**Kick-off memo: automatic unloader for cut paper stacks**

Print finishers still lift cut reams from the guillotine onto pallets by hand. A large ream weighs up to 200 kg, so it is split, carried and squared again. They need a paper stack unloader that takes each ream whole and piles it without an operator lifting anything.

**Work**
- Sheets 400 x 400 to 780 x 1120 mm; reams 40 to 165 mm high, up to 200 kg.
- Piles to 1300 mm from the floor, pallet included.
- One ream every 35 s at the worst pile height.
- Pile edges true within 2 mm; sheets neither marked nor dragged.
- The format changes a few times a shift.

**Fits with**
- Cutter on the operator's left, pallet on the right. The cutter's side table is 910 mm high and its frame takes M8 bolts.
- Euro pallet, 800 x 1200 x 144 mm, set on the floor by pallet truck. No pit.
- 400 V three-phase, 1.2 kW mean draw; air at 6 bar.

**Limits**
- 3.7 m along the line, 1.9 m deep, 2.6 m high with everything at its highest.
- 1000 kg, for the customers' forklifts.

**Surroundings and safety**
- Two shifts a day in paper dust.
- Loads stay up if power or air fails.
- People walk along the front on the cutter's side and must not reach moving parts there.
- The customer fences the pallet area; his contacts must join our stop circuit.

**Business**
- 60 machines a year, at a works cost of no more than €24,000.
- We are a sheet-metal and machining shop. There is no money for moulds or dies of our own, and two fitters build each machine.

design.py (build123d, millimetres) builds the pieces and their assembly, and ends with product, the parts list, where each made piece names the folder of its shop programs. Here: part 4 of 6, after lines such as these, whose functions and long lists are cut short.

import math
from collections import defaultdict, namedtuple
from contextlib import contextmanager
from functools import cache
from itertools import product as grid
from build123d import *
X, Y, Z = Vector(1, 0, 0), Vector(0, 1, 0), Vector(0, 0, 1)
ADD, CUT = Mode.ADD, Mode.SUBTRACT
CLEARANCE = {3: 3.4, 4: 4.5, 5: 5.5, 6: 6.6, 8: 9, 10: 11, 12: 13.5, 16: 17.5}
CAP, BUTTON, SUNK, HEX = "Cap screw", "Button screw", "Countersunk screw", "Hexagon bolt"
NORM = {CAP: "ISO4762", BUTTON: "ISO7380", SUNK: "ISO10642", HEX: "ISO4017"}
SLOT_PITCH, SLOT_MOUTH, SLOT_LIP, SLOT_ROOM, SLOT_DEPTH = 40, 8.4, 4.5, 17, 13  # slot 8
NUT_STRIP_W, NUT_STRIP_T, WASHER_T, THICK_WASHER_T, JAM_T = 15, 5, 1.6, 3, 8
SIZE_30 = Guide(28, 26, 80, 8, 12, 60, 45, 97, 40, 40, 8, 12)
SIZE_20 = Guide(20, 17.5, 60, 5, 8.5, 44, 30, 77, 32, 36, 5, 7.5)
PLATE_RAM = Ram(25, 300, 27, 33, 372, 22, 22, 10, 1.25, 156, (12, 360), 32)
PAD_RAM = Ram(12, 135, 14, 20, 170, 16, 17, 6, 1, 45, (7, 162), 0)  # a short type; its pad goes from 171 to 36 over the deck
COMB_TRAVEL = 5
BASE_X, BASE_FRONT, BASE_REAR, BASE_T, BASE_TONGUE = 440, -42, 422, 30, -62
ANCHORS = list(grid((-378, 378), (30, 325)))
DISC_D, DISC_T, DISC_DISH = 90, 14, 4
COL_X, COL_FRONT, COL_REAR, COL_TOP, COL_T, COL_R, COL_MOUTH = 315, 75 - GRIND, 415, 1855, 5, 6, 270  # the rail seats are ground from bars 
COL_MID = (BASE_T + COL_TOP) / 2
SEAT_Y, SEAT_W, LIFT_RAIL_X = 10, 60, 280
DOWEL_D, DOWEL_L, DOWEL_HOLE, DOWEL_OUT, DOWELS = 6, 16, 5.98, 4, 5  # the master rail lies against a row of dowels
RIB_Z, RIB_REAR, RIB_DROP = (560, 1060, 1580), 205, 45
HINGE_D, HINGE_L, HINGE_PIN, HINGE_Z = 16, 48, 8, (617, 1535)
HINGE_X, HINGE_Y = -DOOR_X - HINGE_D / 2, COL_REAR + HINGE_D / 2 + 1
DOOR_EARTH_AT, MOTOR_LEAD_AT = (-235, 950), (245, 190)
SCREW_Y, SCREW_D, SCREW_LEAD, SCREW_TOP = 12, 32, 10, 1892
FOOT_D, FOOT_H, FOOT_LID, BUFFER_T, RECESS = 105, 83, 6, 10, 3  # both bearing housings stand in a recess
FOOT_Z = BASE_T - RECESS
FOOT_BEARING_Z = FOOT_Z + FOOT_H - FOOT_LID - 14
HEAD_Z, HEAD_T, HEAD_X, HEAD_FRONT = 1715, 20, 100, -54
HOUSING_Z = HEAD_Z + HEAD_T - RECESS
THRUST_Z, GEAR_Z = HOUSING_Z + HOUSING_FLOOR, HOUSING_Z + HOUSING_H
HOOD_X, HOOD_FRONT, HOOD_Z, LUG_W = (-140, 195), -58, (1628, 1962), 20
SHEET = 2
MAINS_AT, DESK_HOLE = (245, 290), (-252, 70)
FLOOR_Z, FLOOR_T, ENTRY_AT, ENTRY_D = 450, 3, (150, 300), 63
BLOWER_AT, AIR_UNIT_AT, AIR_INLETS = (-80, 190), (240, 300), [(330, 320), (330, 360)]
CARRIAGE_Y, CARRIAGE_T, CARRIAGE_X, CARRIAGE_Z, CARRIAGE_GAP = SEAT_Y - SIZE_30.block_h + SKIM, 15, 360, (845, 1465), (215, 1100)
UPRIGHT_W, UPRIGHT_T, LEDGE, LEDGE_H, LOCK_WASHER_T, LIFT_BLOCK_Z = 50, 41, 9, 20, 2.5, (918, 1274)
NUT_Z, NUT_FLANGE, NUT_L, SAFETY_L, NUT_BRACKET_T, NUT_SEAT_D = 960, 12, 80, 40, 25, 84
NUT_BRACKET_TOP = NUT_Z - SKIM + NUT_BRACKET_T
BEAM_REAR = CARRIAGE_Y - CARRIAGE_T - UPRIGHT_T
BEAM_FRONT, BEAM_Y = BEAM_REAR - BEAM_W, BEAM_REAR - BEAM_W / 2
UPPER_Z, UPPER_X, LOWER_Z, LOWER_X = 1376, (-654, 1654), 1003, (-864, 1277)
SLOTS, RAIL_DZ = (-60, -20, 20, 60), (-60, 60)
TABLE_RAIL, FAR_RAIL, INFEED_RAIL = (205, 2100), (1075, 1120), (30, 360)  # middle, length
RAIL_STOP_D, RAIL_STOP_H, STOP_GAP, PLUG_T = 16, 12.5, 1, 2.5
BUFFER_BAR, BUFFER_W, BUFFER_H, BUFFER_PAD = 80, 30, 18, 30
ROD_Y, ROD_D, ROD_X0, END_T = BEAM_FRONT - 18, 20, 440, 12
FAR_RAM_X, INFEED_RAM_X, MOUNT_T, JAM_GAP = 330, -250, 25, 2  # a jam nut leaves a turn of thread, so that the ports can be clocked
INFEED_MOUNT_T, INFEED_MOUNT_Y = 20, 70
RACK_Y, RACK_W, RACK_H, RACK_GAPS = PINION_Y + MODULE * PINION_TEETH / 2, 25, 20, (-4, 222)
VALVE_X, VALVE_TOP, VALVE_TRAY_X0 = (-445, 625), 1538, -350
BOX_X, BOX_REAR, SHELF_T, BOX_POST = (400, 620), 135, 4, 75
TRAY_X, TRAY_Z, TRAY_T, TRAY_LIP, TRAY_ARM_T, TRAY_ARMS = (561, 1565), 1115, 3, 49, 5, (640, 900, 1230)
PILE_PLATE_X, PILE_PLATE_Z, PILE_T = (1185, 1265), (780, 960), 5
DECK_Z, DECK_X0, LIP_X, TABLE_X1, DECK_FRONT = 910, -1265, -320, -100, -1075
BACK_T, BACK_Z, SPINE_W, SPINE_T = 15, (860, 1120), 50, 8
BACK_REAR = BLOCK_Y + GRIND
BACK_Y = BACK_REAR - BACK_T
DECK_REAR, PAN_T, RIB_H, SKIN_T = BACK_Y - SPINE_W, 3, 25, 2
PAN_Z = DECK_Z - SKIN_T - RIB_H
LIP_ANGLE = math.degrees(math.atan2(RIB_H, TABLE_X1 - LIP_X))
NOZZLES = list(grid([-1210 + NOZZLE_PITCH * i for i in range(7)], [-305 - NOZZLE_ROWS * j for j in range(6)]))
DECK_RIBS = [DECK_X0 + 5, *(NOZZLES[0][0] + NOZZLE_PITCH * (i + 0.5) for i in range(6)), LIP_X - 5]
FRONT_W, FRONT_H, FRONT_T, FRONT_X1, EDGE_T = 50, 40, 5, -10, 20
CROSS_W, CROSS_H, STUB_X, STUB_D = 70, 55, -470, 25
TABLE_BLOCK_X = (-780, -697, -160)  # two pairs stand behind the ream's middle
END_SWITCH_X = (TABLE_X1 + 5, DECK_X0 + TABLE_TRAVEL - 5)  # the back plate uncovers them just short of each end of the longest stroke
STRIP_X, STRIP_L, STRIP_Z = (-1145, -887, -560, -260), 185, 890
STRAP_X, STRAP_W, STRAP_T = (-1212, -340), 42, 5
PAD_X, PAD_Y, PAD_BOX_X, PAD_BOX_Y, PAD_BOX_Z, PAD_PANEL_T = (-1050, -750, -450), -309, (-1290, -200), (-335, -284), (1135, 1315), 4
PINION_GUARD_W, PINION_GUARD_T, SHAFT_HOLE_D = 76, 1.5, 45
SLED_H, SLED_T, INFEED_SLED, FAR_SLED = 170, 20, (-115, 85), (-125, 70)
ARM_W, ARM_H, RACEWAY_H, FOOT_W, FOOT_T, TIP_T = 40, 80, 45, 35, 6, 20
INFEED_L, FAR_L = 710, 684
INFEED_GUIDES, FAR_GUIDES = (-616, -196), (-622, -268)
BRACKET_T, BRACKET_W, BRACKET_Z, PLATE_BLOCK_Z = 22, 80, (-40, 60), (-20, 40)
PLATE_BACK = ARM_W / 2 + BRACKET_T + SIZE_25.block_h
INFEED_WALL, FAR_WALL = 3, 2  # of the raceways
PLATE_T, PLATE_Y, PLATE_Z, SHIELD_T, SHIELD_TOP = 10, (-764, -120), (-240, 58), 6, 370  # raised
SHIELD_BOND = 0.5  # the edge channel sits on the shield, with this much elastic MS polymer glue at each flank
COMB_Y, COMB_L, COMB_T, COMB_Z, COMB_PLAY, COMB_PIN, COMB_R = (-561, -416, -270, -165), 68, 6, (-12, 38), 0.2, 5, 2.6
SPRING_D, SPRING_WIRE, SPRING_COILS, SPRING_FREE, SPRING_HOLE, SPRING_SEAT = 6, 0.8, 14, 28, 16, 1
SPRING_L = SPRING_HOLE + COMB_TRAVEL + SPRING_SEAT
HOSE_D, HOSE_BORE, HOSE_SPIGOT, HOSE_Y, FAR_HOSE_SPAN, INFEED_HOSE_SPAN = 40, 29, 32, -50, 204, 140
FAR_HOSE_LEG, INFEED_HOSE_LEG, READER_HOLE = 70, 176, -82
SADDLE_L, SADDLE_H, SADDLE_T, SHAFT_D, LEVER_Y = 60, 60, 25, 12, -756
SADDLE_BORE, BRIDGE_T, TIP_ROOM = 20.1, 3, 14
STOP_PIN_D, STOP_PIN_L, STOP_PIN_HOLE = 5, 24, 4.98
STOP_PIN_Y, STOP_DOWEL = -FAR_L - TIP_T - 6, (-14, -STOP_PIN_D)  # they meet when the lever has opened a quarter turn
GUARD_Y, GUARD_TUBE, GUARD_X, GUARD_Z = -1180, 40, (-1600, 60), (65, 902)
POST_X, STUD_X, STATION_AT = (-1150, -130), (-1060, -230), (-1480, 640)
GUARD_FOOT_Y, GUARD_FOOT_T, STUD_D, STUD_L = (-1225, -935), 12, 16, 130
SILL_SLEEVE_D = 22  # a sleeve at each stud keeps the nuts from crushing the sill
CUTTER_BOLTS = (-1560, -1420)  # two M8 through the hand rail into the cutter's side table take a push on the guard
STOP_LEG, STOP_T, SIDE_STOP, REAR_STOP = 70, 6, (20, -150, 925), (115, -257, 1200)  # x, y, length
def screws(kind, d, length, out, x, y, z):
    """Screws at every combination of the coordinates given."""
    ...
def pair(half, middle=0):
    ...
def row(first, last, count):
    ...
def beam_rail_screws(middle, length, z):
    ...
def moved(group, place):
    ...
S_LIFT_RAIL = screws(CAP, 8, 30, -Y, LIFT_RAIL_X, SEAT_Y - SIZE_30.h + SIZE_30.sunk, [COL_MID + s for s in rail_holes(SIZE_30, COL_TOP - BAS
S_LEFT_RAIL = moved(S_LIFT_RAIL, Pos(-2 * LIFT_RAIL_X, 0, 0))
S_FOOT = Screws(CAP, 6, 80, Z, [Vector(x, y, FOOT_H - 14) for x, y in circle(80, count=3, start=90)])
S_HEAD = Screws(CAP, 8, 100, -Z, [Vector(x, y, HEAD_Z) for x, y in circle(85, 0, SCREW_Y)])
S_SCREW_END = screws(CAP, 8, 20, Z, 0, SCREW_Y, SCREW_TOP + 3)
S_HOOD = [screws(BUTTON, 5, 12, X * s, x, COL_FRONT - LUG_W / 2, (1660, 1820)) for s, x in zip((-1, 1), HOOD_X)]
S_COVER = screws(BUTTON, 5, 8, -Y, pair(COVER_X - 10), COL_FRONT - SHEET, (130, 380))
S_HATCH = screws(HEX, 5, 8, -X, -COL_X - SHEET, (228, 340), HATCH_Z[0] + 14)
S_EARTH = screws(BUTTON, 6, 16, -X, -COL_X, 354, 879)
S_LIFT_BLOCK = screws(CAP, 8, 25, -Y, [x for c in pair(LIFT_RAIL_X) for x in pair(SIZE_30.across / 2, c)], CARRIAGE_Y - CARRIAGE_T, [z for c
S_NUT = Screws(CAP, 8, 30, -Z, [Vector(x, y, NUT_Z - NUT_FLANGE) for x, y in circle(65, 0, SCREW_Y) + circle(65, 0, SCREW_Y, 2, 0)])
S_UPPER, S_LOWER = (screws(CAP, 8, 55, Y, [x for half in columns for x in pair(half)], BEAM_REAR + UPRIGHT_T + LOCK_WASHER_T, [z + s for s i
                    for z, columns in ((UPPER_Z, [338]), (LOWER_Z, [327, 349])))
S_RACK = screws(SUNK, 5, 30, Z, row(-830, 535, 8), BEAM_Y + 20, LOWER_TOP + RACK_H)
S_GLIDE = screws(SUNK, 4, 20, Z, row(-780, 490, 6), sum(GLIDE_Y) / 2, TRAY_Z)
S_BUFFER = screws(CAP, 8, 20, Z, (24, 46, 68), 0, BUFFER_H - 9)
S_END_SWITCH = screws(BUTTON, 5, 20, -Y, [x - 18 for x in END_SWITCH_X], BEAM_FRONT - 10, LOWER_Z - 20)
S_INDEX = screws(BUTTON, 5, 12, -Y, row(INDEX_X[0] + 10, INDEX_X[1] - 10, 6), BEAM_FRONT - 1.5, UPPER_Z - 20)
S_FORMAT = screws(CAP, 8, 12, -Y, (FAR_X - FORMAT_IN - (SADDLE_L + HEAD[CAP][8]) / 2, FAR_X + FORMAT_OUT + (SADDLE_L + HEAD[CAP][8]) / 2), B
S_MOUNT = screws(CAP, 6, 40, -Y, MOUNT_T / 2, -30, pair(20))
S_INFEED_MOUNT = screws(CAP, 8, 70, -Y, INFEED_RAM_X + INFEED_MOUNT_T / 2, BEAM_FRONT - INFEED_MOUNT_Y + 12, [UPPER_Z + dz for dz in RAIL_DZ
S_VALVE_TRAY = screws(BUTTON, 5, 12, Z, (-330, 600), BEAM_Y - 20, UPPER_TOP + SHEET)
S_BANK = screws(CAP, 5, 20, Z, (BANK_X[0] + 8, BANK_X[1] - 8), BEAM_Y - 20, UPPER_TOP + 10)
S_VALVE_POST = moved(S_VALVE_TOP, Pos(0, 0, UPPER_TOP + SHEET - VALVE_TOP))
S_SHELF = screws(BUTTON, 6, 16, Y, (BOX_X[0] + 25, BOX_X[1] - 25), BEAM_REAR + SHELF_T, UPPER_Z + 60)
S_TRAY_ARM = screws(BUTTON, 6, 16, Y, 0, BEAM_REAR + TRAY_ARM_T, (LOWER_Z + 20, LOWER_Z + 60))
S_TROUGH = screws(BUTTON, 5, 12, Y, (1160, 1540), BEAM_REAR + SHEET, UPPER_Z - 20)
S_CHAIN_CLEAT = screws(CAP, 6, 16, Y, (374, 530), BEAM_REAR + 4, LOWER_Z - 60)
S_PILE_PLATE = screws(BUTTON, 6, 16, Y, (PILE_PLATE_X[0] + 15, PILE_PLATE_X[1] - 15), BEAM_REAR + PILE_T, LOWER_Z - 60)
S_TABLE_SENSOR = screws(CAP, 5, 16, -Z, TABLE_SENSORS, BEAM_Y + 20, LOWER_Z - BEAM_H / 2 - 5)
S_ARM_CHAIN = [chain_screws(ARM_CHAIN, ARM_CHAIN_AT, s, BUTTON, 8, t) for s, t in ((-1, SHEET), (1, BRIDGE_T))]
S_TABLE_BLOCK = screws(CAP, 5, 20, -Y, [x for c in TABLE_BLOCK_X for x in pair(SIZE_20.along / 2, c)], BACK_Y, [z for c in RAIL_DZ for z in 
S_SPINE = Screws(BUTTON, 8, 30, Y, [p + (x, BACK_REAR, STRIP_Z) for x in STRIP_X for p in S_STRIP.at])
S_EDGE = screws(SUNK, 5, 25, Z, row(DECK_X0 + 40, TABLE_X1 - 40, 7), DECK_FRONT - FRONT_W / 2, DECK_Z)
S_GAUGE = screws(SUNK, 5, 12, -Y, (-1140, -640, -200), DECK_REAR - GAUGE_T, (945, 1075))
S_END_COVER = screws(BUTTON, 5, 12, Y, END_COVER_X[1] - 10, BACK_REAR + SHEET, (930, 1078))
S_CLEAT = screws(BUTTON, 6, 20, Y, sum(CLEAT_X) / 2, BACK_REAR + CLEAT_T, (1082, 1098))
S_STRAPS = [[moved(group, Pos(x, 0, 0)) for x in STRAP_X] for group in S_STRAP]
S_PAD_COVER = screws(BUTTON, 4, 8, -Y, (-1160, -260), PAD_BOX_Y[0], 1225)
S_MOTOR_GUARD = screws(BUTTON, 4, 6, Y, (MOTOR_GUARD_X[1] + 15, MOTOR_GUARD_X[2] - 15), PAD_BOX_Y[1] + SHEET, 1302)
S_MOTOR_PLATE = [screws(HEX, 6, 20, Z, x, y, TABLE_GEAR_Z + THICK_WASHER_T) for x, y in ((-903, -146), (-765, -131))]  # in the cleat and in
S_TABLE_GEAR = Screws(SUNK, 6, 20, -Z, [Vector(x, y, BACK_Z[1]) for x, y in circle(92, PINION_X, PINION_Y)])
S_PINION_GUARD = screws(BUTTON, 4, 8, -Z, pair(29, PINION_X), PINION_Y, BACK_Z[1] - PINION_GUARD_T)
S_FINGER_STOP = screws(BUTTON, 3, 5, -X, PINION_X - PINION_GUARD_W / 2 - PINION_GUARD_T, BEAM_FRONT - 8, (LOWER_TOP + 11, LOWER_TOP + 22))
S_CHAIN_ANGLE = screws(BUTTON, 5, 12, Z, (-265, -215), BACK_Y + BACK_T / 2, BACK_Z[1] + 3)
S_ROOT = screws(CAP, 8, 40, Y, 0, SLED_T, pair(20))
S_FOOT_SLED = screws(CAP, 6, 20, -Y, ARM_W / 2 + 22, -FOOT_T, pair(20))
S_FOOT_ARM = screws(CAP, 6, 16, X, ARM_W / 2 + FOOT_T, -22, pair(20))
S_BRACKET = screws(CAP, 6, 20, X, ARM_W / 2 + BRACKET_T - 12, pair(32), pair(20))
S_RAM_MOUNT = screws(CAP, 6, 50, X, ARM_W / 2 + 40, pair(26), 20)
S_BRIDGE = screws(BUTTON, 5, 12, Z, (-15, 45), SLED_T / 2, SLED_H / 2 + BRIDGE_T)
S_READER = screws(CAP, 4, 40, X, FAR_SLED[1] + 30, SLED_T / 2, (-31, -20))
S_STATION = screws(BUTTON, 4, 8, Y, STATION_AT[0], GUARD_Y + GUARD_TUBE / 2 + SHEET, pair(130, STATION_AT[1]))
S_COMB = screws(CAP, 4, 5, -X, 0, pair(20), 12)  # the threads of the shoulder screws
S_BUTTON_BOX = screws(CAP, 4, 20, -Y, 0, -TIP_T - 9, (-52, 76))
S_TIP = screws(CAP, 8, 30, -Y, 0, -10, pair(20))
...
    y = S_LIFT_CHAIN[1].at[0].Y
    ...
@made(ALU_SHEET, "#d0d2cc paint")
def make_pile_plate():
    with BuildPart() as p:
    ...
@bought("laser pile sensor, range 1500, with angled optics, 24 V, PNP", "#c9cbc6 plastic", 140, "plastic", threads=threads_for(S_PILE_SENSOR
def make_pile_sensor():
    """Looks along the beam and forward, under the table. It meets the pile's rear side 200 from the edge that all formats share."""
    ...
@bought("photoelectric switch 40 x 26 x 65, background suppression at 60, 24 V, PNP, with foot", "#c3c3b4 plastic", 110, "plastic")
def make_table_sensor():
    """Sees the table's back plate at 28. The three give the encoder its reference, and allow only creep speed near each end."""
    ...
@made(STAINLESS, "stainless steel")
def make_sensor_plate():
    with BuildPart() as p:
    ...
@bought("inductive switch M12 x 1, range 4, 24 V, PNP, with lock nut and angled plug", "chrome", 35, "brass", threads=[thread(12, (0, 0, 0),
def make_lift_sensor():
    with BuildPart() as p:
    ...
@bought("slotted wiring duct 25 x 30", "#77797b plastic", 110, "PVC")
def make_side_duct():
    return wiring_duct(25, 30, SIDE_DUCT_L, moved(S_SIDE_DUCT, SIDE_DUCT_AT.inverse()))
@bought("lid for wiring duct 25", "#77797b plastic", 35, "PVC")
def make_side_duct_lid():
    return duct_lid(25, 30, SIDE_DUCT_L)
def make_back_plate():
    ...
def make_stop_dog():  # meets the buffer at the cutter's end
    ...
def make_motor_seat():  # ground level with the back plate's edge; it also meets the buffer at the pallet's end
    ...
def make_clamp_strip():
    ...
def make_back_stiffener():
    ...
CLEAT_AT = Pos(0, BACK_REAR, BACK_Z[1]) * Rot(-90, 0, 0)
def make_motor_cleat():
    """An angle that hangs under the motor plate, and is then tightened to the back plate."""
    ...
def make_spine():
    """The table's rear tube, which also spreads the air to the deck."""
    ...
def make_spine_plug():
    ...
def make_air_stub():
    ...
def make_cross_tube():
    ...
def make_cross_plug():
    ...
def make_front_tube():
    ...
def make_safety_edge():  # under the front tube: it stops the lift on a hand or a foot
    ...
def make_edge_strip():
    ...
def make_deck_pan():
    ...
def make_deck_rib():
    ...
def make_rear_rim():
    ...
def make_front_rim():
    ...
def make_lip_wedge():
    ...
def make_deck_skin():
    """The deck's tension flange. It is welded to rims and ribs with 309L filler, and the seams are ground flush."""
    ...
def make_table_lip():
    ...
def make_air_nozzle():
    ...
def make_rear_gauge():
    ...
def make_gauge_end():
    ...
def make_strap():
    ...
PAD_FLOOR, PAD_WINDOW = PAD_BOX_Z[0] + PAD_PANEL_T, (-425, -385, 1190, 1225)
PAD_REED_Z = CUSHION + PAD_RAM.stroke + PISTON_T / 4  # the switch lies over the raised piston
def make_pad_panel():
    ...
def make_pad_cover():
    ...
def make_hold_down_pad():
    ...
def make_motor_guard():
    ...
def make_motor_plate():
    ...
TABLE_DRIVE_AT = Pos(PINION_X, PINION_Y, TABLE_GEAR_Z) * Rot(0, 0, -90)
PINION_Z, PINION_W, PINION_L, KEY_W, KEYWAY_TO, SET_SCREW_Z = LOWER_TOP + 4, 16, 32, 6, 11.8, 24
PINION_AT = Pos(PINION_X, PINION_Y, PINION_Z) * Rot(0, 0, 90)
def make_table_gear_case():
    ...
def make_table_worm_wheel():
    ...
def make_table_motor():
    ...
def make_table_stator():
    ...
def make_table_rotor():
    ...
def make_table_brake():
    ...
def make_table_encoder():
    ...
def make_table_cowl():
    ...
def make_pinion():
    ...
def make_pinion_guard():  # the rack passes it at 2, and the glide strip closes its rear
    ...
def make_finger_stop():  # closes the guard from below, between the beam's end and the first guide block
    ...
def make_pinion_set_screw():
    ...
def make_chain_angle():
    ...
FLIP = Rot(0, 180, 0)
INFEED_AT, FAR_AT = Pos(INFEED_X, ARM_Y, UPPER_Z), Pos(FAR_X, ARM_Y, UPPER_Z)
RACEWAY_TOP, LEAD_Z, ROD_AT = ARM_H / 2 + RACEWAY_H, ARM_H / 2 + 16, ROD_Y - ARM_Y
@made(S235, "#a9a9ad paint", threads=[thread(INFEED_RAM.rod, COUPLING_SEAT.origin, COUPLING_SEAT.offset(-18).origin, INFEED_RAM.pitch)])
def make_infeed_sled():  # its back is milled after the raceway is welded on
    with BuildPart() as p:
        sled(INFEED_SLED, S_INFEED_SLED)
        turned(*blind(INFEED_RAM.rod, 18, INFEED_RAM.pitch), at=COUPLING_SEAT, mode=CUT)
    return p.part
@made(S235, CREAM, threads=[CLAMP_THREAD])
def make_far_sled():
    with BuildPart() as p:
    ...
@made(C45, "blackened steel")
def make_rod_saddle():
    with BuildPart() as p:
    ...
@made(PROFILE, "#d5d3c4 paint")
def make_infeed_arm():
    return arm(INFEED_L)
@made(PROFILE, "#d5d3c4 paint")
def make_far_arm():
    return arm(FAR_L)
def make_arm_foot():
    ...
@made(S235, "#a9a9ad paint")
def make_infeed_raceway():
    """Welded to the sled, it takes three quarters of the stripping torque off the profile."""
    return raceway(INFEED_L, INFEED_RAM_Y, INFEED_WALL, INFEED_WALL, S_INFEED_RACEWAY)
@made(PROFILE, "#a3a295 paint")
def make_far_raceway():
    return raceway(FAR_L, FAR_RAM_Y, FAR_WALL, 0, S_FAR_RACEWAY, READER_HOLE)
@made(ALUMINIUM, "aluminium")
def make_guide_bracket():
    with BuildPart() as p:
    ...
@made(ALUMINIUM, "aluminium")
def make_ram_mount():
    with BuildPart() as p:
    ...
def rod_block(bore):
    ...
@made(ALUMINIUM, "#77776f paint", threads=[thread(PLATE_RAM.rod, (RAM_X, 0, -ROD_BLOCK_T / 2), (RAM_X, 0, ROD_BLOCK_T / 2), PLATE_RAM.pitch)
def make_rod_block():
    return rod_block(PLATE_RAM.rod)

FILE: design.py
@made(ACETAL, BLACK_PLASTIC)
def make_rod_guide():
    return rod_block(PLATE_RAM.rod + 0.5)


@made(ALUMINIUM, "aluminium")
def make_plate_spacer():
    with BuildPart() as p:
        block(PLATE_BACK - SPACER_T, PLATE_BACK, -30, 30, -20, 20)
        prism("x", PLATE_BACK - SPACER_T, PLATE_BACK, *(disc(CLEARANCE[5], y, 0) for y in pair(10)), mode=CUT)
    return p.part


COMBS, SPRING_AT = [Pos(PLATE_BACK, y, PLATE_Z[0]) for y in COMB_Y], Pos(PLATE_T / 2, 0, -COMB_TRAVEL - SPRING_SEAT)


def spring_hole(depth):
    """A comb's spring stands on the drill's cone at this depth."""
    return pointed(SPRING_D + 0.5, depth - 0.15)


@made(LAMINATE, FACING)
def make_infeed_plate():
    with BuildPart() as p:
        prism("x", PLATE_BACK, PLATE_BACK + PLATE_T, rect(*PLATE_Y, *PLATE_Z, 5))
        clear(*S_INFEED_PLATE[:2], S_ROD_GUIDE, S_SPACER)
        tapped(*(moved(S_COMB, at) for at in COMBS))
        turned(*spring_hole(SPRING_HOLE), at=[Plane((PLATE_BACK + PLATE_T / 2, y, PLATE_Z[0]), z_dir=-Z) for y in COMB_Y], mode=CUT)
    return p.part


@made(LAMINATE, FACING)
def make_far_plate():
    with BuildPart() as p:
        prism("x", -PLATE_BACK - PLATE_T, -PLATE_BACK, rect(*PLATE_Y, *PLATE_Z, 5))
        clear(*S_FAR_PLATE[:2])
    return p.part


@made(LAMINATE, FACING)
def make_second_plate():
    x, y0, y1, z0, low, high = PLATE_BACK - SPACER_T, PLATE_Y[0] - 5, SPACER_AT[0] + 30, PLATE_Z[0] + 72, -54, 22
    with BuildPart() as p:
        prism("x", x - SECOND_T, x, outline((y0, z0, 5), (y1, z0, 5), (y1, low, 5), (y0 + 95, low, 10), (y0 + 95, high, 5), (y0, high, 5)))
        tapped(S_SPACER, past=5)
    return p.part


COMB_NOTCHES = [(y - 3, y + 3, COMB_Z[0] - 5, COMB_Z[0] + 3) for y in row(10 - COMB_L / 2, COMB_L / 2 - 10, 3)]
COMB_SLOTS = [(*pair((COMB_PIN + 0.4) / 2, q.Y), q.Z - COMB_TRAVEL - COMB_PIN / 2 - 0.5, q.Z + COMB_PIN / 2) for q in S_COMB.at]


@made(ACETAL, BLACK_PLASTIC)
def make_comb():
    """Its foot lies under the plate's edge, flush with the face. Each comb is sprung by itself, and so follows a deck that tilts under the ream."""
    low, high = COMB_Z
    with BuildPart() as p:
        prism("y", *pair(COMB_L / 2), outline((-COMB_T, low), (PLATE_T, low), (PLATE_T, -COMB_TRAVEL), (-COMB_PLAY, -COMB_TRAVEL), (-COMB_PLAY, high), (-COMB_T, high)))
        prism("x", -COMB_T, PLATE_T, *(rect(*notch, COMB_R) for notch in COMB_NOTCHES), *(rect(*slot, COMB_R) for slot in COMB_SLOTS), mode=CUT)
        turned(*spring_hole(SPRING_SEAT), at=Plane(SPRING_AT).offset(SPRING_SEAT), mode=CUT)
    return p.part


@made("spring steel", "steel")
def make_comb_spring():
    return sleeve(SPRING_D, SPRING_D - 2 * SPRING_WIRE, SPRING_L)


@made("PC", "clear")
def make_infeed_shield():
    with BuildPart() as p:
        prism("x", PLATE_BACK, PLATE_BACK + SHIELD_T, rect(*PLATE_Y, PLATE_Z[1] + 0.5, SHIELD_TOP + 22, 2))
        clear(S_INFEED_PLATE[2])
    return p.part


@made(PROFILE, "#8f9092 paint")
def make_shield_edge():
    top = SHIELD_TOP + 22
    with BuildPart() as p:
        block(PLATE_BACK - 2, PLATE_BACK + SHIELD_T + 2, *PLATE_Y, top - 16, top + 2)
        block(PLATE_BACK - SHIELD_BOND, PLATE_BACK + SHIELD_T + SHIELD_BOND, *PLATE_Y, top - 16, top, mode=CUT)
    return p.part


@made("PC", "clear")
def make_far_shield():
    with BuildPart() as p:
        prism("x", -PLATE_BACK - SHIELD_T, -PLATE_BACK, rect(FAR_GUIDES[0] - 18, PLATE_Y[1], PLATE_Z[1] + 0.5, SHIELD_TOP, 2))
        clear(S_FAR_PLATE[2])
    return p.part


@made("PC", "clear")
def make_apron():
    with BuildPart() as p:
        prism("x", -ARM_W / 2 - 4, -ARM_W / 2, rect(-INFEED_L, -495, -285, -6, 5))
        clear(S_APRON)
    return p.part


@made(ALUMINIUM, "aluminium")
def make_infeed_tip():
    with BuildPart() as p:
        block(-ARM_W / 2, ARM_W / 2, -TIP_T, 0, -64, RACEWAY_TOP + 2)
        prism("y", -TIP_T, 0, disc(14, 0, 56), mode=CUT)
        clear(S_TIP, sunk=10)
        tapped(S_BUTTON_BOX)
    return p.part


@made(ALUMINIUM, "aluminium")
def make_far_tip():
    with BuildPart() as p:
        block(-ARM_W / 2, ARM_W / 2, -TIP_T, 0, -ARM_H / 2, RACEWAY_TOP)
        prism("y", -TIP_T, 0, disc(SHAFT_D + 0.1), disc(STOP_PIN_HOLE, *STOP_DOWEL), mode=CUT)
        turned((0, 0), (SHAFT_D / 2 + 0.55, 0), (SHAFT_D / 2 + 0.05, -0.5), (0, -0.5), at=Plane((0, -TIP_T, 0), X, -Y), mode=CUT)
        clear(S_TIP, sunk=10)
        tapped(S_TIP_COVER)
    return p.part


@made(DC01, "#a9a9a6 paint")
def make_tip_cover():
    with BuildPart() as p:
        tray(((-62, ARM_W / 2 + SHEET), (-TIP_T - TIP_ROOM - SHEET, 12), (-ARM_H / 2 - 4, RACEWAY_TOP + 4)), "-y", ("-x", "+x", "-z", "+z"))
        prism("y", -TIP_T - TIP_ROOM - SHEET, -TIP_T - TIP_ROOM, disc(SHAFT_D + 3), mode=CUT)
        clear(S_TIP_COVER)
    return p.part


SHAFT_TIP, SHAFT_THREAD, PIN_HOLE = ROD_AT - ROD_D / 2, 30, 3.98


@made(C45, "zinc steel", threads=[thread(SHAFT_D, (0, SHAFT_TIP, 0), (0, SHAFT_TIP - SHAFT_THREAD, 0), male=True)])
def make_clamp_shaft():  # its cross holes are marked in its own arm with the rod clamped, so that the lever clamps upright
    with BuildPart() as p:
        prism("y", LEVER_Y - 10, SHAFT_TIP, disc(SHAFT_D))
        prism("x", -SHAFT_D, SHAFT_D, disc(PIN_HOLE, LEVER_Y, 0), mode=CUT)
        prism("z", -SHAFT_D, SHAFT_D, disc(STOP_PIN_HOLE, 0, STOP_PIN_Y), mode=CUT)
    return p.part


LEVER, LEVER_L = "tension lever with ball knob, bore 12, 110 long", 110
LEVER_AXIS = Plane((0, -6, 0), z_dir=Z.rotate(Axis.X, 25).rotate(Axis.Y, 12))
KNOB_SEAT = [LEVER_AXIS.offset(s).origin for s in (LEVER_L - 14, LEVER_L + 2)]


@bought(LEVER, "blackened steel", 210, threads=[thread(12, *KNOB_SEAT, male=True)])
def make_lever():
    with BuildPart() as p:
        turned((0, -20), (13, -20, 8), (13, 10), (10, 26), (0, 26), at=Plane((0, 0, 0), X, Y))
        ring(12, 0, 0, LEVER_L + 2, at=LEVER_AXIS)
        prism("y", -10, 26, disc(SHAFT_D + 0.04), mode=CUT)
        prism("x", -13, 13, disc(4), mode=CUT)
    return p.part


@bought(LEVER, BLACK_PLASTIC, 22, "bakelite", threads=[thread(12, *KNOB_SEAT)])
def make_lever_ball():
    with BuildPart() as p:
        with Locations(LEVER_AXIS.offset(LEVER_L)):
            Sphere(16)
        ring(12, 0, 0, LEVER_L + 4, at=LEVER_AXIS, mode=CUT)
    return p.part


@listed({"bought": "ISO2338 4x24"})
def make_lever_pin():
    return sleeve(4, 0, 24)


@bought(f"hardened dowel pin ISO 8734, {STOP_PIN_D} m6 x {STOP_PIN_L}", "steel", 3.7, "bearing steel 100Cr6")
def make_stop_pin():
    return sleeve(STOP_PIN_D, 0, STOP_PIN_L)


@made(S235, CREAM)
def make_bridge():
    with BuildPart() as p:
        prism("z", SLED_H / 2, SLED_H / 2 + BRIDGE_T, outline((-28, HOSE_Y - 30, 5), (28, HOSE_Y - 30, 5), (28, -6, 5), (72, -6, 5), (72, 185, 5), (-28, 185, 5)))
        prism("z", SLED_H / 2, SLED_H / 2 + BRIDGE_T, *(disc(HOSE_SPIGOT, 0, y) for y in (HOSE_Y, HOSE_Y + FAR_HOSE_SPAN)), mode=CUT)
        clear(S_BRIDGE, moved(S_ARM_CHAIN[1], FAR_AT.inverse()))
    return p.part


@bought("corrugated conduit 40, 460 long, with push-in fittings", "#a9a9a6 plastic", 110, "PA6")
def make_far_hose():
    return hose(FAR_HOSE_SPAN, FAR_HOSE_LEG, FAR_HOSE_LEG, (BRIDGE_T + 2, BRIDGE_T))


HOSE_STEP = VALVE_TOP - UPPER_Z - RACEWAY_TOP


@bought("corrugated polyurethane conduit 40 for constant flexing, 500 long, with push-in fittings", "#a9a9a6 plastic", 130, "TPU")
def make_infeed_hose():
    """Fast in the raceway and in the valve cover; the arch leans over as the arm moves."""
    return hose(INFEED_HOSE_SPAN, INFEED_HOSE_LEG, INFEED_HOSE_LEG - HOSE_STEP, (INFEED_WALL, SHEET), HOSE_STEP)


@bought("inductive index reader 24 V, PNP", "#d9b514 plastic", 60, "plastic")
def make_index_reader():
    with BuildPart() as p:
        block(FAR_SLED[1], FAR_SLED[1] + 30, 0, 44, -37, -13, 4)
        prism("y", 44, 47, disc(8, FAR_SLED[1] + 18, -32))  # its nose runs 1.5 off the index strip
        clear(S_READER)
    return p.part


STATION = "control station with emergency stop, two break contacts 24 V, lamp button and selector"
FACE = Plane.XZ


def mushroom(at):
    turned((0, 0), (15, 0), (15, 10), (11, 10), (11, 16), (20, 16), (20, 36, 6), (0, 36), at=at)


@bought(STATION, BLACK_PLASTIC, 110, "plastic")
def make_button_box():
    with BuildPart() as p:
        prism("y", -TIP_T - 24, -TIP_T, rect(-36, 36, -64, 88, 6))
        prism("y", -TIP_T - 24, -TIP_T - 9, rect(-33, 33, -61, 85, 3), mode=CUT)
        prism("y", -TIP_T - 9, -TIP_T, disc(14, 0, 56), mode=CUT)
        clear(S_BUTTON_BOX)
    return p.part


BUTTON_FACE = -TIP_T - 64


@bought(STATION, "#e3dfcc plastic", 120, "plastic")
def make_button_lid():
    with BuildPart() as p:
        prism("y", BUTTON_FACE, -TIP_T - 24, rect(-36, 36, -64, 88, 6))
        prism("y", BUTTON_FACE + 3, -TIP_T - 24, rect(-33, 33, -61, 85, 3), mode=CUT)
        prism("y", BUTTON_FACE, BUTTON_FACE + 2, *(disc(6, x, z) for x, z in grid(pair(28), (-56, 80))), mode=CUT)
    return p.part


@bought(STATION, "#c8202a plastic", 60, "plastic")
def make_stop_button():
    with BuildPart() as p:
        mushroom(Plane.XY)
    return p.part


def push_button():
    with BuildPart() as p:
        turned((0, 0), (14, 0), (14, 10), (11, 10), (11, 8), (0, 8))
    return p.part


@bought(STATION, "chrome", 30, "plastic")
def make_lamp_button():
    return push_button()


@bought(STATION, BLACK_PLASTIC, 35, "plastic")
def make_selector():
    with BuildPart() as p:
        ring(28, 0, 0, 11)
        block(-4, 4, -13, 13, 11, 26, 2)
    return p.part


# ---------------------------------------------------------------- guard and pallet stops
GUARD_REAR = GUARD_Y + GUARD_TUBE / 2
SILL_Z = GUARD_Z[0] + 5
DESK = "push-button station 24 V, emergency stop and eight buttons"


def guard_tube(length):
    prism("z", 0, length, tube(*pair(GUARD_TUBE / 2), *pair(GUARD_TUBE / 2), 2, 3))


@made(S235, LIGHT_GREY)
def make_hand_rail():
    with BuildPart() as p:
        guard_tube(GUARD_X[1] - GUARD_X[0])
        prism("y", -GUARD_TUBE, GUARD_TUBE, *(disc(CLEARANCE[8], 0, x - GUARD_X[0]) for x in CUTTER_BOLTS), mode=CUT)
    return p.part


@made(S235, LIGHT_GREY)
def make_guard_post():
    with BuildPart() as p:
        guard_tube(GUARD_Z[1] - GUARD_TUBE - GUARD_Z[0])
    return p.part


@made(S235, LIGHT_GREY)
def make_guard_sill():
    start = POST_X[0] + GUARD_TUBE / 2
    with BuildPart() as p:
        guard_tube(POST_X[1] - POST_X[0] - GUARD_TUBE)
        prism("x", -GUARD_TUBE, GUARD_TUBE, *(disc(SILL_SLEEVE_D, 0, x - start) for x in STUD_X), mode=CUT)
    return p.part


@made(S235, LIGHT_GREY)
def make_sill_sleeve():
    return sleeve(SILL_SLEEVE_D - 0.1, CLEARANCE[STUD_D], GUARD_TUBE)


@made(S235, LIGHT_GREY)
def make_rail_plug():
    with BuildPart() as p:
        prism("x", -3, 0, rect(*pair(GUARD_TUBE / 2 - 2), *pair(GUARD_TUBE / 2 - 2), 2))
        prism("x", -3, 0, disc(6), mode=CUT)
    return p.part


@made(DC01, "#a6a6aa paint")
def make_guard_sheet():
    with BuildPart() as p:
        prism("y", GUARD_REAR, GUARD_REAR + SHEET, outline((GUARD_X[0], GUARD_Z[0]), (GUARD_X[1] - 40, GUARD_Z[0], 30), (GUARD_X[1] - 40, GUARD_Z[1] - 10), (GUARD_X[0], GUARD_Z[1] - 10)))
        prism("y", GUARD_REAR, GUARD_REAR + SHEET, *(disc(CLEARANCE[8], x, GUARD_Z[1] - GUARD_TUBE / 2) for x in CUTTER_BOLTS), mode=CUT)
        clear(S_STATION)
    return p.part


@made(S235, GREY)
def make_guard_foot():
    with BuildPart() as p:
        block(-20, 20, *GUARD_FOOT_Y, 0, GUARD_FOOT_T)
        prism("z", 0, GUARD_FOOT_T, disc(STUD_D, 0, GUARD_Y), disc(CLEARANCE[10], 0, GUARD_FOOT_Y[1] - 25), mode=CUT)
    return p.part


@bought(DESK, GREY, 900, "aluminium", threads=threads_for(S_STATION, SHEET, 8))
def make_desk_box():
    x, z = STATION_AT
    with BuildPart() as p:
        prism("y", GUARD_REAR - 45, GUARD_REAR, rect(x - 55, x + 55, z - 150, z + 150, 6))
        prism("y", GUARD_REAR - 42, GUARD_REAR - 9, rect(x - 52, x + 52, z - 147, z + 147, 3), mode=CUT)
        prism("z", z - 150, z - 147, disc(14, x, GUARD_REAR - 25), mode=CUT)
        ring(4, 0, -SHEET - 8, 0, at=seats(S_STATION), mode=CUT)
    return p.part


@bought(DESK, "#c8202a plastic", 60, "plastic")
def make_desk_stop():
    with BuildPart() as p:
        mushroom(Plane.XY)
    return p.part


@bought(DESK, BLACK_PLASTIC, 30, "plastic")
def make_desk_button():
    return push_button()


def pallet_stop(length):
    with BuildPart() as p:
        prism("x", 0, length, outline((0, 0), (STOP_LEG, 0), (STOP_LEG, STOP_T), (STOP_T, STOP_T), (STOP_T, STOP_LEG), (0, STOP_LEG)))
        prism("z", 0, STOP_T, *(disc(CLEARANCE[10], x, 42) for x in (80, length - 80)), mode=CUT)
    return p.part


@made(S235, CREAM)
def make_side_stop():
    return pallet_stop(SIDE_STOP[2])


@made(S235, GREY)
def make_rear_stop():
    return pallet_stop(REAR_STOP[2])


# ---------------------------------------------------------------- where each copy stands, on which body, and in which order it goes in
HERE = Location()
SLOT_NUTS = {5: make_slot_nut_m5, 6: make_slot_nut_m6, 8: make_slot_nut_m8}
places, bodies, joins, steps = defaultdict(list), defaultdict(list), [], [[]]
Rolling, chains = namedtuple("Rolling", "size plane on carrier links travel"), {}


def copies_of(piece, body, at):
    names = []
    for place in at if isinstance(at, list) else [at]:
        places[piece].append(place.location if isinstance(place, Plane) else place)
        names.append(f"{piece}-{len(places[piece])}")
    bodies[body] += names
    return names


def place(make, body, at=HERE):
    return copies_of(make.piece, body, at)


def step(names, way=None, travel=100, **more):
    steps[-1].append({"put": names, **({"from": list(way), "travel": travel} if way is not None else {}), **more})


def join(names, how, *others):
    joins.extend([a, b, how] for a in names for group in others for b in group)


def fit(make, body, at=HERE, way=None, travel=100, **more):
    names = place(make, body, at)
    step(names, way, travel, **more)
    return names

def fasten(body, *groups, at=HERE, beyond=()):
    """beyond: the further moves that take the screws out of a closed room."""
    names = []
    for g in (moved(group, at) for group in groups):
        piece = f"{g.kind} M{g.d}x{g.length}"
        pieces[piece] = {"bought": f"{NORM[g.kind]} M{g.d}x{g.length}"}
        names += (new := copies_of(piece, body, seats(g)))
        if beyond:
            step(new, path=[list(g.out * (g.length + 2)), *map(list, beyond)])
        else:
            step(new, g.out, g.length + 2)
    return names


def slot_nuts(body, along, travel, *grips, at=HERE):
    """Slides a nut for each screw along its slot; grips are pairs of screws and the thickness that they clamp."""
    names = []
    for group, grip in grips:
        g = moved(group, at)
        names += place(SLOT_NUTS[g.d], body, [Plane(p - g.out * (grip + SLOT_LIP), along, g.out) for p in g.at])
    step(names, along, travel)


@contextmanager
def aside(name, way=None, travel=100, **more):
    """What is fitted inside is built on the bench, and goes in as one."""
    steps.append([])
    yield
    steps[-2].append({"group": name, "steps": steps.pop()})
    step(["@" + name], way, travel, **more)


def copies(make):
    return [at * make() for at in places[make.piece]]


def screw_copies(kind, d, length):
    return [at * make_screw(kind, d, length) for at in places[f"{kind} M{d}x{length}"]]


def geared_motor(body, name, at, way, fixed, wheel, rotor_):
    step([n for make in fixed for n in place(make, body, at)] + place(wheel, f"{name} output", at) + place(rotor_, f"{name} rotor", at), way, 200)


def energy_chain(name, c, plane, on, carrier, travel, parts, *way, **more):
    """Hangs a chain between two bodies; travel gives the way of its moving end from the joints' values."""
    end, *kinds = parts
    pins, headings, at = chain_pins(c), chain_headings(c), plane.location
    links = [f"{name} chain {k + 1}" for k in range(c.links)]
    names = place(end, on, at * Pos(pins[0].real, -c.radius, 0))
    for k, (link, pin, heading) in enumerate(zip(links, pins, headings)):
        names += place(kinds[k % 2], link, at * Pos(pin.real, pin.imag, 0) * Rot(0, 0, heading))
    step(names + place(end, carrier, at * Pos(pins[-1].real, c.radius, c.wide) * Rot(180, 0, 0)), *way, **more)
    chains[name] = Rolling(c, plane, on, carrier, links, travel)


def chain_point(r, pin, across):
    return list(r.plane.from_local_coords((pin.real, pin.imag, across)))


def cap_rails(body, cap, guide, rails, groups):
    """Presses a cap into each counterbore, flush with the rail."""
    caps = [place(cap, body, [seat.offset(guide.sunk) for seat in seats(group)]) for group in groups]
    step([name for names in caps for name in names], -Y, 10)
    for names, rail_ in zip(caps, rails):
        join(names, "press", [rail_])


def build_column():
    base = fit(make_base_plate, "column")
    shell = fit(make_column_shell, "column", HERE, Z)
    join(shell, "weld", base)
    for make in (make_left_rail_seat, make_right_rail_seat):
        join(fit(make, "column", HERE, -Y), "weld", shell, base)
    floor = fit(make_cabinet_floor, "column", HERE, Z, 1450)
    join(floor, "weld", shell)
    join(fit(make_column_rib, "column", [Pos(0, 0, z) for z in RIB_Z], Z, 1400), "weld", shell)
    join(fit(make_lock_tab, "column", path=[[-60, 0, 0], [0, 100, 0]]), "weld", shell)
    join(fit(make_lower_rear_wall, "column", HERE, Y), "weld", shell, base)
    wall = fit(make_upper_rear_wall, "column", HERE, Y)
    join(wall, "weld", shell)
    join(fit(make_motor_saddle, "column", HERE, Z, 150), "weld", shell)
    head = fit(make_head_plate, "column", HERE, -Y)
    join(head, "weld", shell)
    join(fit(make_gusset, "column", [Pos(x, COL_FRONT, HEAD_Z) for x in pair(HEAD_X - 12)], -Y), "weld", shell, head)
    join(fit(make_hood_lug, "column", [Pos(x - s * (SHEET + LUG_W / 2), 0, 0) for s, x in zip((-1, 1), HOOD_X)], -Y), "weld", shell)
    join(fit(make_hinge_pin, "column", [Pos(HINGE_X, HINGE_Y, z) for z in HINGE_Z], Y), "weld", shell)
    fit(make_anchor_disc, "column", [Pos(x, y, BASE_T) for x, y in ANCHORS], Z)
    fit(make_column_anchor, "column", [Pos(x, y, 0) for x, y in ANCHORS], Z)
    fit(make_column_nut, "column", [Pos(x, y, BASE_T + DISC_T - DISC_DISH) for x, y in ANCHORS], Z)
    fit(make_front_cover, "column", HERE, -Y)
    fasten("column", S_COVER)
    fit(make_hatch, "column", HERE, -X)
    fasten("column", S_HATCH, S_EARTH)
    fit(make_earth_nut, "column", Plane(S_EARTH.at[0] + X * COL_T, Y, X), X, 20)
    join(fit(make_motor_lead_bush, "column", Pos(*MOTOR_LEAD_AT, COL_TOP), Z, 20), "snap", ["Motor saddle-1"])
    join(fit(make_entry_plate, "column", Pos(*ENTRY_AT, FLOOR_Z), path=[[0, 0, 40], [0, 200, 0]]), "snap", floor)
    join(fit(make_wall_bush, "column", [Plane((-COL_X, y, z), Y, -X) for y, z in AIR_INLETS], -X, 20), "snap", shell)
    join(fit(make_filter_mat, "column", path=[[0, -20, 0], [0, 0, -250], [0, 200, 0]]), "glue", wall)
    fit(make_gland, "column", Pos(*MAINS_AT, COL_TOP), Z)
    fit(make_gland_nut, "column", Pos(*MAINS_AT, COL_TOP - 8), path=[[0, 0, -400], [0, 200, 0]])
    fit(make_gland, "column", Plane((DESK_HOLE[0], COL_REAR, DESK_HOLE[1]), X, Y), Y)
    fit(make_gland_nut, "column", Plane((DESK_HOLE[0], INSIDE_REAR - 5, DESK_HOLE[1]), X, Y), path=[[0, -30, 0], [120, 0, 120], [0, 200, 0]])
    join(fit(make_rail_dowel, "column", [seat.offset(DOWEL_OUT - DOWEL_L) for seat in DOWEL_SEATS], -Y, 20), "press", ["Right rail seat-1"])
    rails = fit(make_lift_rail, "column", [Pos(x, SEAT_Y, COL_MID) for x in pair(LIFT_RAIL_X)], -Y)
    fasten("column", S_LEFT_RAIL, S_LIFT_RAIL)
    cap_rails("column", make_lift_rail_cap, SIZE_30, rails, (S_LEFT_RAIL, S_LIFT_RAIL))
    fit(make_lift_block, "lift", [Pos(x, SEAT_Y, z) for x, z in grid(pair(LIFT_RAIL_X), LIFT_BLOCK_Z)], Z, 1100)
    with aside("foot bearing", Z):
        foot, at = fit(make_foot_housing, "column", FOOT_AT * FOOT_OVER), Pos(0, SCREW_Y, FOOT_BEARING_Z)
        outer, inner = place(make_foot_outer_ring, "column", at), place(make_foot_inner_ring, "lift output", at)
        step(outer + inner, -Z)
        join(outer, "press", foot)
    fasten("column", S_FOOT, at=FOOT_AT, beyond=[Z * 20, Y * -200])
    join(fit(make_foot_buffer, "column", Pos(0, SCREW_Y, FOOT_Z + FOOT_H), Z), "glue", foot)
    return shell, inner


def build_lift_drive(foot_ring):
    axis = Pos(0, SCREW_Y, 0)
    with aside("screw and carriage", path=[[0, 0, 40], [0, -300, 0]]):
        screw = place(make_ball_screw, "lift output", axis)
        step(screw + place(make_ball_nut, "lift", axis * Pos(0, 0, NUT_Z)) + place(make_safety_nut, "lift", axis * Pos(0, 0, NUT_Z - NUT_L - SAFETY_L)))
        with aside("carriage", Z, 1100):
            plate = fit(make_carriage_plate, "lift")
            for make in (make_left_upright, make_right_upright):
                join(fit(make, "lift", HERE, -Y), "weld", plate)
            bracket = fit(make_nut_bracket, "lift", HERE, Y)
            join(bracket, "weld", plate)
            join(fit(make_nut_gusset, "lift", [Pos(x, CARRIAGE_Y, NUT_BRACKET_TOP) for x in pair(57)], Y), "weld", plate, bracket)
        fasten("lift", S_NUT)
    join(foot_ring, "press", screw)  # a push fit 3 short of the shoulder, in which the screw's foot floats
    fasten("lift", S_LIFT_BLOCK)
    housing = fit(make_thrust_housing, "column", axis * Pos(0, 0, HOUSING_Z), Z, 200)
    outer, inner = place(make_thrust_outer_ring, "column", axis * Pos(0, 0, THRUST_Z)), place(make_thrust_inner_ring, "lift output", axis * Pos(0, 0, THRUST_Z))
    step(outer + inner, Z, 200)
    join(outer, "press", housing)
    fit(make_lock_nut, "lift output", axis * Pos(0, 0, THRUST_Z + 30), Z, 150)
    fit(make_thrust_spacer, "column", axis * Pos(0, 0, THRUST_Z + 30), Z, 150)
    fit(make_screw_key, "lift output", axis * Pos(6.5, 0, KEY_Z), X, 20)
    geared_motor("column", "lift", LIFT_DRIVE_AT, Z, (make_lift_gear_case, make_lift_motor, make_lift_stator, make_lift_brake, make_lift_encoder, make_lift_cowl), make_lift_worm_wheel, make_lift_rotor)
    fasten("column", S_HEAD)
    fit(make_end_washer, "lift output", axis * Pos(0, 0, SCREW_TOP), Z, 30)
    fasten("lift output", S_SCREW_END)
    fit(make_head_buffer, "column", [Pos(x, y, HEAD_Z) for x, y in BUFFER_AT], -Z, 30)
    fit(make_hood, "column", HERE, -Y, 200)
    fasten("column", *S_HOOD)


def beam_rails(z, span, rail_):
    heights = [z + dz for dz in RAIL_DZ]
    rails = fit(rail_, "lift", [Pos(span[0], BEAM_FRONT, h) * Rot(0, 90, 0) for h in heights], -Y)
    fasten("lift", beam_rail_screws(*span, heights))
    cap_rails("lift", make_rail_cap, SIZE_20, rails, [beam_rail_screws(*span, h) for h in heights])


def blocks_at(z, xs):
    return [Pos(x, BEAM_FRONT, z + dz) * Rot(0, 90, 0) for x, dz in grid(xs, RAIL_DZ)]


def rail_stop_screws(z, span, side):
    return screws(BUTTON, 8, 25, -Y, span[0] + side * (span[1] / 2 + STOP_GAP + RAIL_STOP_D / 2), BEAM_FRONT - RAIL_STOP_H, [z + dz for dz in RAIL_DZ])


def rail_stops(*groups):
    fit(make_rail_stop, "lift", [seat.offset(-RAIL_STOP_H) for group in groups for seat in seats(group)], -Y, 20)
    fasten("lift", *groups)


def nut_strips(make, z, span, way):
    fit(make, "lift", [Pos(span[0], BEAM_FRONT, z + dz) for dz in RAIL_DZ], way, 2400)


def bolt_beam(group):
    fit(make_lock_washer, "lift", [seat.offset(-LOCK_WASHER_T) for seat in seats(group)], Y, 20)
    fasten("lift", group)


FAR_MOUNT_AT, S_FAR_STOP = Pos(FAR_RAM_X + JAM_GAP + JAM_T, BEAM_FRONT, UPPER_Z), rail_stop_screws(UPPER_Z, FAR_RAIL, 1)


def build_beams():
    ends, grip = [rail_stop_screws(LOWER_Z, TABLE_RAIL, side) for side in (-1, 1)], UPRIGHT_T + LOCK_WASHER_T
    with aside("lower beam", -Y, 200):
        beam = fit(make_lower_beam, "lift")
        slot_nuts("lift", X, 2200, (S_LOWER, grip), (S_RACK, RACK_H), (S_CHAIN_CLEAT, 4), (S_PILE_PLATE, PILE_T), (S_TABLE_SENSOR, 5), (S_END_SWITCH, 10),
                  *((moved(S_BUFFER, at), BUFFER_H - 9) for at in BUFFERS), *((moved(S_TRAY_ARM, Pos(x, 0, 0)), TRAY_ARM_T) for x in TRAY_ARMS))
        nut_strips(make_table_nut_strip, LOWER_Z, TABLE_RAIL, X)
        for side, group in zip((-1, 1), ends):
            slot_nuts("lift", X * side, 40, (group, RAIL_STOP_H))
        beam_rails(LOWER_Z, TABLE_RAIL, make_table_rail)
        fit(make_table_block, "table", blocks_at(LOWER_Z, TABLE_BLOCK_X), -X, 800)
        rail_stops(*ends)
        for k, at in enumerate(BUFFERS):
            with aside(f"buffer {k + 1}", Plane(at).z_dir, 40):
                fit(make_buffer_bar, "lift", at)
                fit(make_table_buffer, "lift", at * BUFFER_STUD.location, -Plane(at).x_dir, 15)
            fasten("lift", S_BUFFER, at=at)
        fit(make_end_switch, "lift", [Plane((x, BEAM_FRONT, LOWER_Z - 20), X, -Y) for x in END_SWITCH_X], -Y, 20)
        fasten("lift", S_END_SWITCH)
        join(fit(make_beam_bush, "lift", [Plane((x, BEAM_REAR, LOWER_Z), X, Y) for x in END_SWITCH_X], Y, 90), "press", beam)
        fit(make_rack, "lift", HERE, Z)
        fasten("lift", S_RACK)
        fit(make_glide_strip, "lift", HERE, Z)
        fasten("lift", S_GLIDE)
        join(fit(make_beam_cap, "lift", Pos(LOWER_X[0], BEAM_Y, LOWER_Z) * FLIP, -X, 20) + fit(make_beam_cap, "lift", Pos(LOWER_X[1], BEAM_Y, LOWER_Z), X, 20), "press", beam)
    bolt_beam(S_LOWER)
    with aside("upper beam", -Y, 200):
        beam = fit(make_upper_beam, "lift")
        slot_nuts("lift", X, 2400, (S_UPPER, grip), (S_INDEX, 1.5), (S_FORMAT, 0), (S_VALVE_TRAY, SHEET), (S_VALVE_POST, SHEET), (S_BANK, 10), (S_SHELF, SHELF_T), (S_TROUGH, SHEET),
                  (moved(S_MOUNT, FAR_MOUNT_AT), 30), (S_INFEED_MOUNT, INFEED_MOUNT_Y - 12))
        nut_strips(make_infeed_nut_strip, UPPER_Z, INFEED_RAIL, X)
        nut_strips(make_far_nut_strip, UPPER_Z, FAR_RAIL, X)
        slot_nuts("lift", X, 40, (S_FAR_STOP, RAIL_STOP_H))
        beam_rails(UPPER_Z, INFEED_RAIL, make_infeed_rail)
        fit(make_index_strip, "lift", HERE, -Y)
        fasten("lift", S_INDEX)
        beam_rails(UPPER_Z, FAR_RAIL, make_far_rail)
        join(fit(make_beam_cap, "lift", Pos(UPPER_X[0], BEAM_Y, UPPER_Z) * FLIP, -X, 20) + fit(make_open_beam_cap, "lift", Pos(UPPER_X[1], BEAM_Y, UPPER_Z), X, 20), "press", beam)
    bolt_beam(S_UPPER)


def build_deck():
    spine = fit(make_spine, "table")
    join(fit(make_spine_plug, "table", Pos(TABLE_X1, BACK_Y - SPINE_W / 2, DECK_Z - SPINE_W / 2), X) + fit(make_spine_plug, "table", Pos(DECK_X0 + 5, BACK_Y - SPINE_W / 2, DECK_Z - SPINE_W / 2), -X), "weld", spine)
    join(fit(make_air_stub, "table", Pos(STUB_X, BACK_Y - SPINE_W / 2, DECK_Z), Z), "weld", spine)
    cross = fit(make_cross_tube, "table", HERE, -X)
    front = fit(make_front_tube, "table", HERE, X)
    join(cross, "weld", spine, front)
    pan = fit(make_deck_pan, "table", HERE, -Z)
    join(pan, "weld", spine, front)
    rear_rim, front_rim = fit(make_rear_rim, "table", HERE, Z), fit(make_front_rim, "table", HERE, Z)
    join(rear_rim, "weld", pan, spine)
    join(front_rim, "weld", pan)
    ribs = fit(make_deck_rib, "table", [Pos(x, 0, PAN_Z) for x in DECK_RIBS], Z)
    join(ribs, "weld", pan, rear_rim, front_rim)
    wedges = fit(make_lip_wedge, "table", [Pos(LIP_X, y, PAN_Z) for y in row(DECK_FRONT + 30, DECK_REAR - 30, 4)], Z)
    join(wedges, "weld", pan)
    join(fit(make_table_lip, "table", Pos(LIP_X, 0, DECK_Z - SKIN_T) * Rot(0, LIP_ANGLE, 0), Z), "weld", wedges)
    skin = fit(make_deck_skin, "table", HERE, Z)
    join(skin, "weld", ribs, rear_rim, front_rim)
    join(fit(make_air_nozzle, "table", [Pos(x, y, DECK_Z) for x, y in NOZZLES], Z, 20), "snap", skin)
    join(fit(make_safety_edge, "table", HERE, -Z, 40), "glue", front)
    fit(make_edge_strip, "table", HERE, Z)
    fasten("table", S_EDGE)
    middle = Pos(DECK_X0 - CROSS_W / 2, 0, DECK_Z - CROSS_H / 2)
    join(fit(make_cross_plug, "table", middle * Pos(0, BACK_Y, 0), Y, 20) + fit(make_cross_plug, "table", middle * Pos(0, DECK_FRONT - FRONT_W, 0) * Rot(0, 0, 180), -Y, 20), "press", cross)


def build_table():
    with aside("table", -Y, 300):
        back = fit(make_back_plate, "table")
        for make in (make_back_stiffener, make_stop_dog, make_motor_seat):
            join(fit(make, "table", HERE, Y), "weld", back)
        with aside("deck", -Y, 200):
            build_deck()
        fit(make_clamp_strip, "table", [Pos(x, BACK_REAR, STRIP_Z) for x in STRIP_X], Y)
        fit(make_strap, "table", [Pos(x, 0, 0) for x in STRAP_X], Y)
        fasten("table", S_SPINE, *S_STRAPS[0])
    fasten("table", S_TABLE_BLOCK)
    fit(make_gauge_spacer, "table", [Plane((p.X, BACK_Y, p.Z), X, -Y) for p in S_GAUGE.at], -Y, 20)
    fit(make_rear_gauge, "table", path=[[0, 0, 3], [0, -100, 0]])
    fasten("table", S_GAUGE)
    fit(make_gauge_end, "table", HERE, -X)
    fasten("table", S_END_COVER)
    with aside("table drive", path=[[0, 0, RACK_H - 3], [-900, 0, 0]]):
        fit(make_motor_plate, "table")
        geared_motor("table", "table", TABLE_DRIVE_AT, Z, (make_table_gear_case, make_table_motor, make_table_stator, make_table_brake, make_table_encoder, make_table_cowl), make_table_worm_wheel, make_table_rotor)
        fasten("table", S_TABLE_GEAR)
        with aside("pinion guard", -Z, 50):
            guard = fit(make_pinion_guard, "table")
            join(fit(make_clinch_nut_m3, "table", [Plane(p + X * 2 * PINION_GUARD_T, Y, X) for p in S_FINGER_STOP.at], X, 10), "press", guard)
        fasten("table", S_PINION_GUARD)
        fit(make_pinion_key, "table output", PINION_AT * Pos(5.5, 0, 2), Y, 10)
        fit(make_pinion, "table output", PINION_AT, -Z, 50)
        fit(make_pinion_set_screw, "table output", PINION_AT * Pos(17.5, 0, SET_SCREW_Z) * Rot(0, 90, 0), Y, 10)
        fit(make_finger_stop, "table", HERE, -X, 80)
        fasten("table", S_FINGER_STOP)
    fit(make_motor_cleat, "table", CLEAT_AT, -X, 40)
    fit(make_thick_washer, "table", [seat.offset(-THICK_WASHER_T) for group in S_MOTOR_PLATE for seat in seats(group)], Z, 10)
    fasten("table", *S_MOTOR_PLATE, S_CLEAT)
    fit(make_chain_angle, "table", HERE, Z, 40)
    fasten("table", S_CHAIN_ANGLE)
    with aside("hold-downs", -Y, 250):
        panel = fit(make_pad_panel, "table")
        join(fit(make_clinch_nut_m6, "table", [Plane((p.X, PAD_BOX_Y[1] - PAD_PANEL_T, p.Z), X, -Y) for g in S_STRAPS[1] for p in g.at], -Y, 10), "press", panel)
        at = [Pos(x, PAD_Y, PAD_FLOOR) * Rot(0, 0, 90) for x in PAD_X]
        cylinders = place(make_pad_cylinder, "table", at)
        step(cylinders + [n for k, a in enumerate(at) for n in place(make_pad_piston, f"pad {k + 1}", a)], Z)
        for name, cylinder in zip(fit(make_pad_reed_switch, "table", [a * Pos(0, 0, PAD_REED_Z) for a in at], -X, 30), cylinders):
            join([name], "snap", [cylinder])
        fit(make_nose_nut, "table", [Pos(x, PAD_Y, PAD_BOX_Z[0] - 8) for x in PAD_X], -Z, 60)
        for k, x in enumerate(PAD_X):
            for make in (make_pad_nut, make_hold_down_pad):
                fit(make, f"pad {k + 1}", Pos(x, PAD_Y, PAD_FLOOR - PAD_RAM.reach + 12), -Z, 30)
        fit(make_cover_spacer, "table", [Plane((p.X, PAD_BOX_Y[1] - PAD_PANEL_T, p.Z), X, -Y) for p in S_PAD_COVER.at], -Y, 10)
        fit(make_pad_cover, "table", HERE, -Y)
        fasten("table", S_PAD_COVER)
        fit(make_motor_guard, "table", HERE, Y)
        fasten("table", S_MOTOR_GUARD)
    fasten("table", *S_STRAPS[1])


def build_root(body, at, side, guides, ram_y, profile, raceway_screws, wall):
    """Screws an arm's profile end-on to its sled, and braces it with two feet."""
    hand, feet = HERE if side > 0 else Rot(0, 0, 180), [at, at * FLIP]
    with aside(f"{body} profile", -Z):
        fit(profile, body, at)
        slot_nuts(body, Y, 750, *((moved(S_FOOT_ARM, f), FOOT_T) for f in feet), *((moved(S_BRACKET, at * Pos(0, y, 0) * hand), BRACKET_T - 12) for y in guides),
                  (moved(S_RAM_MOUNT, at * Pos(0, ram_y, 0) * hand), 40), (moved(raceway_screws, at), wall), *([(moved(S_APRON, at), 4)] if side > 0 else []))
    fasten(body, S_ROOT, at=at)
    for f, way in zip(feet, (X, -X)):
        fit(make_arm_foot, body, f, way)
        fasten(body, S_FOOT_ARM, S_FOOT_SLED, at=f)
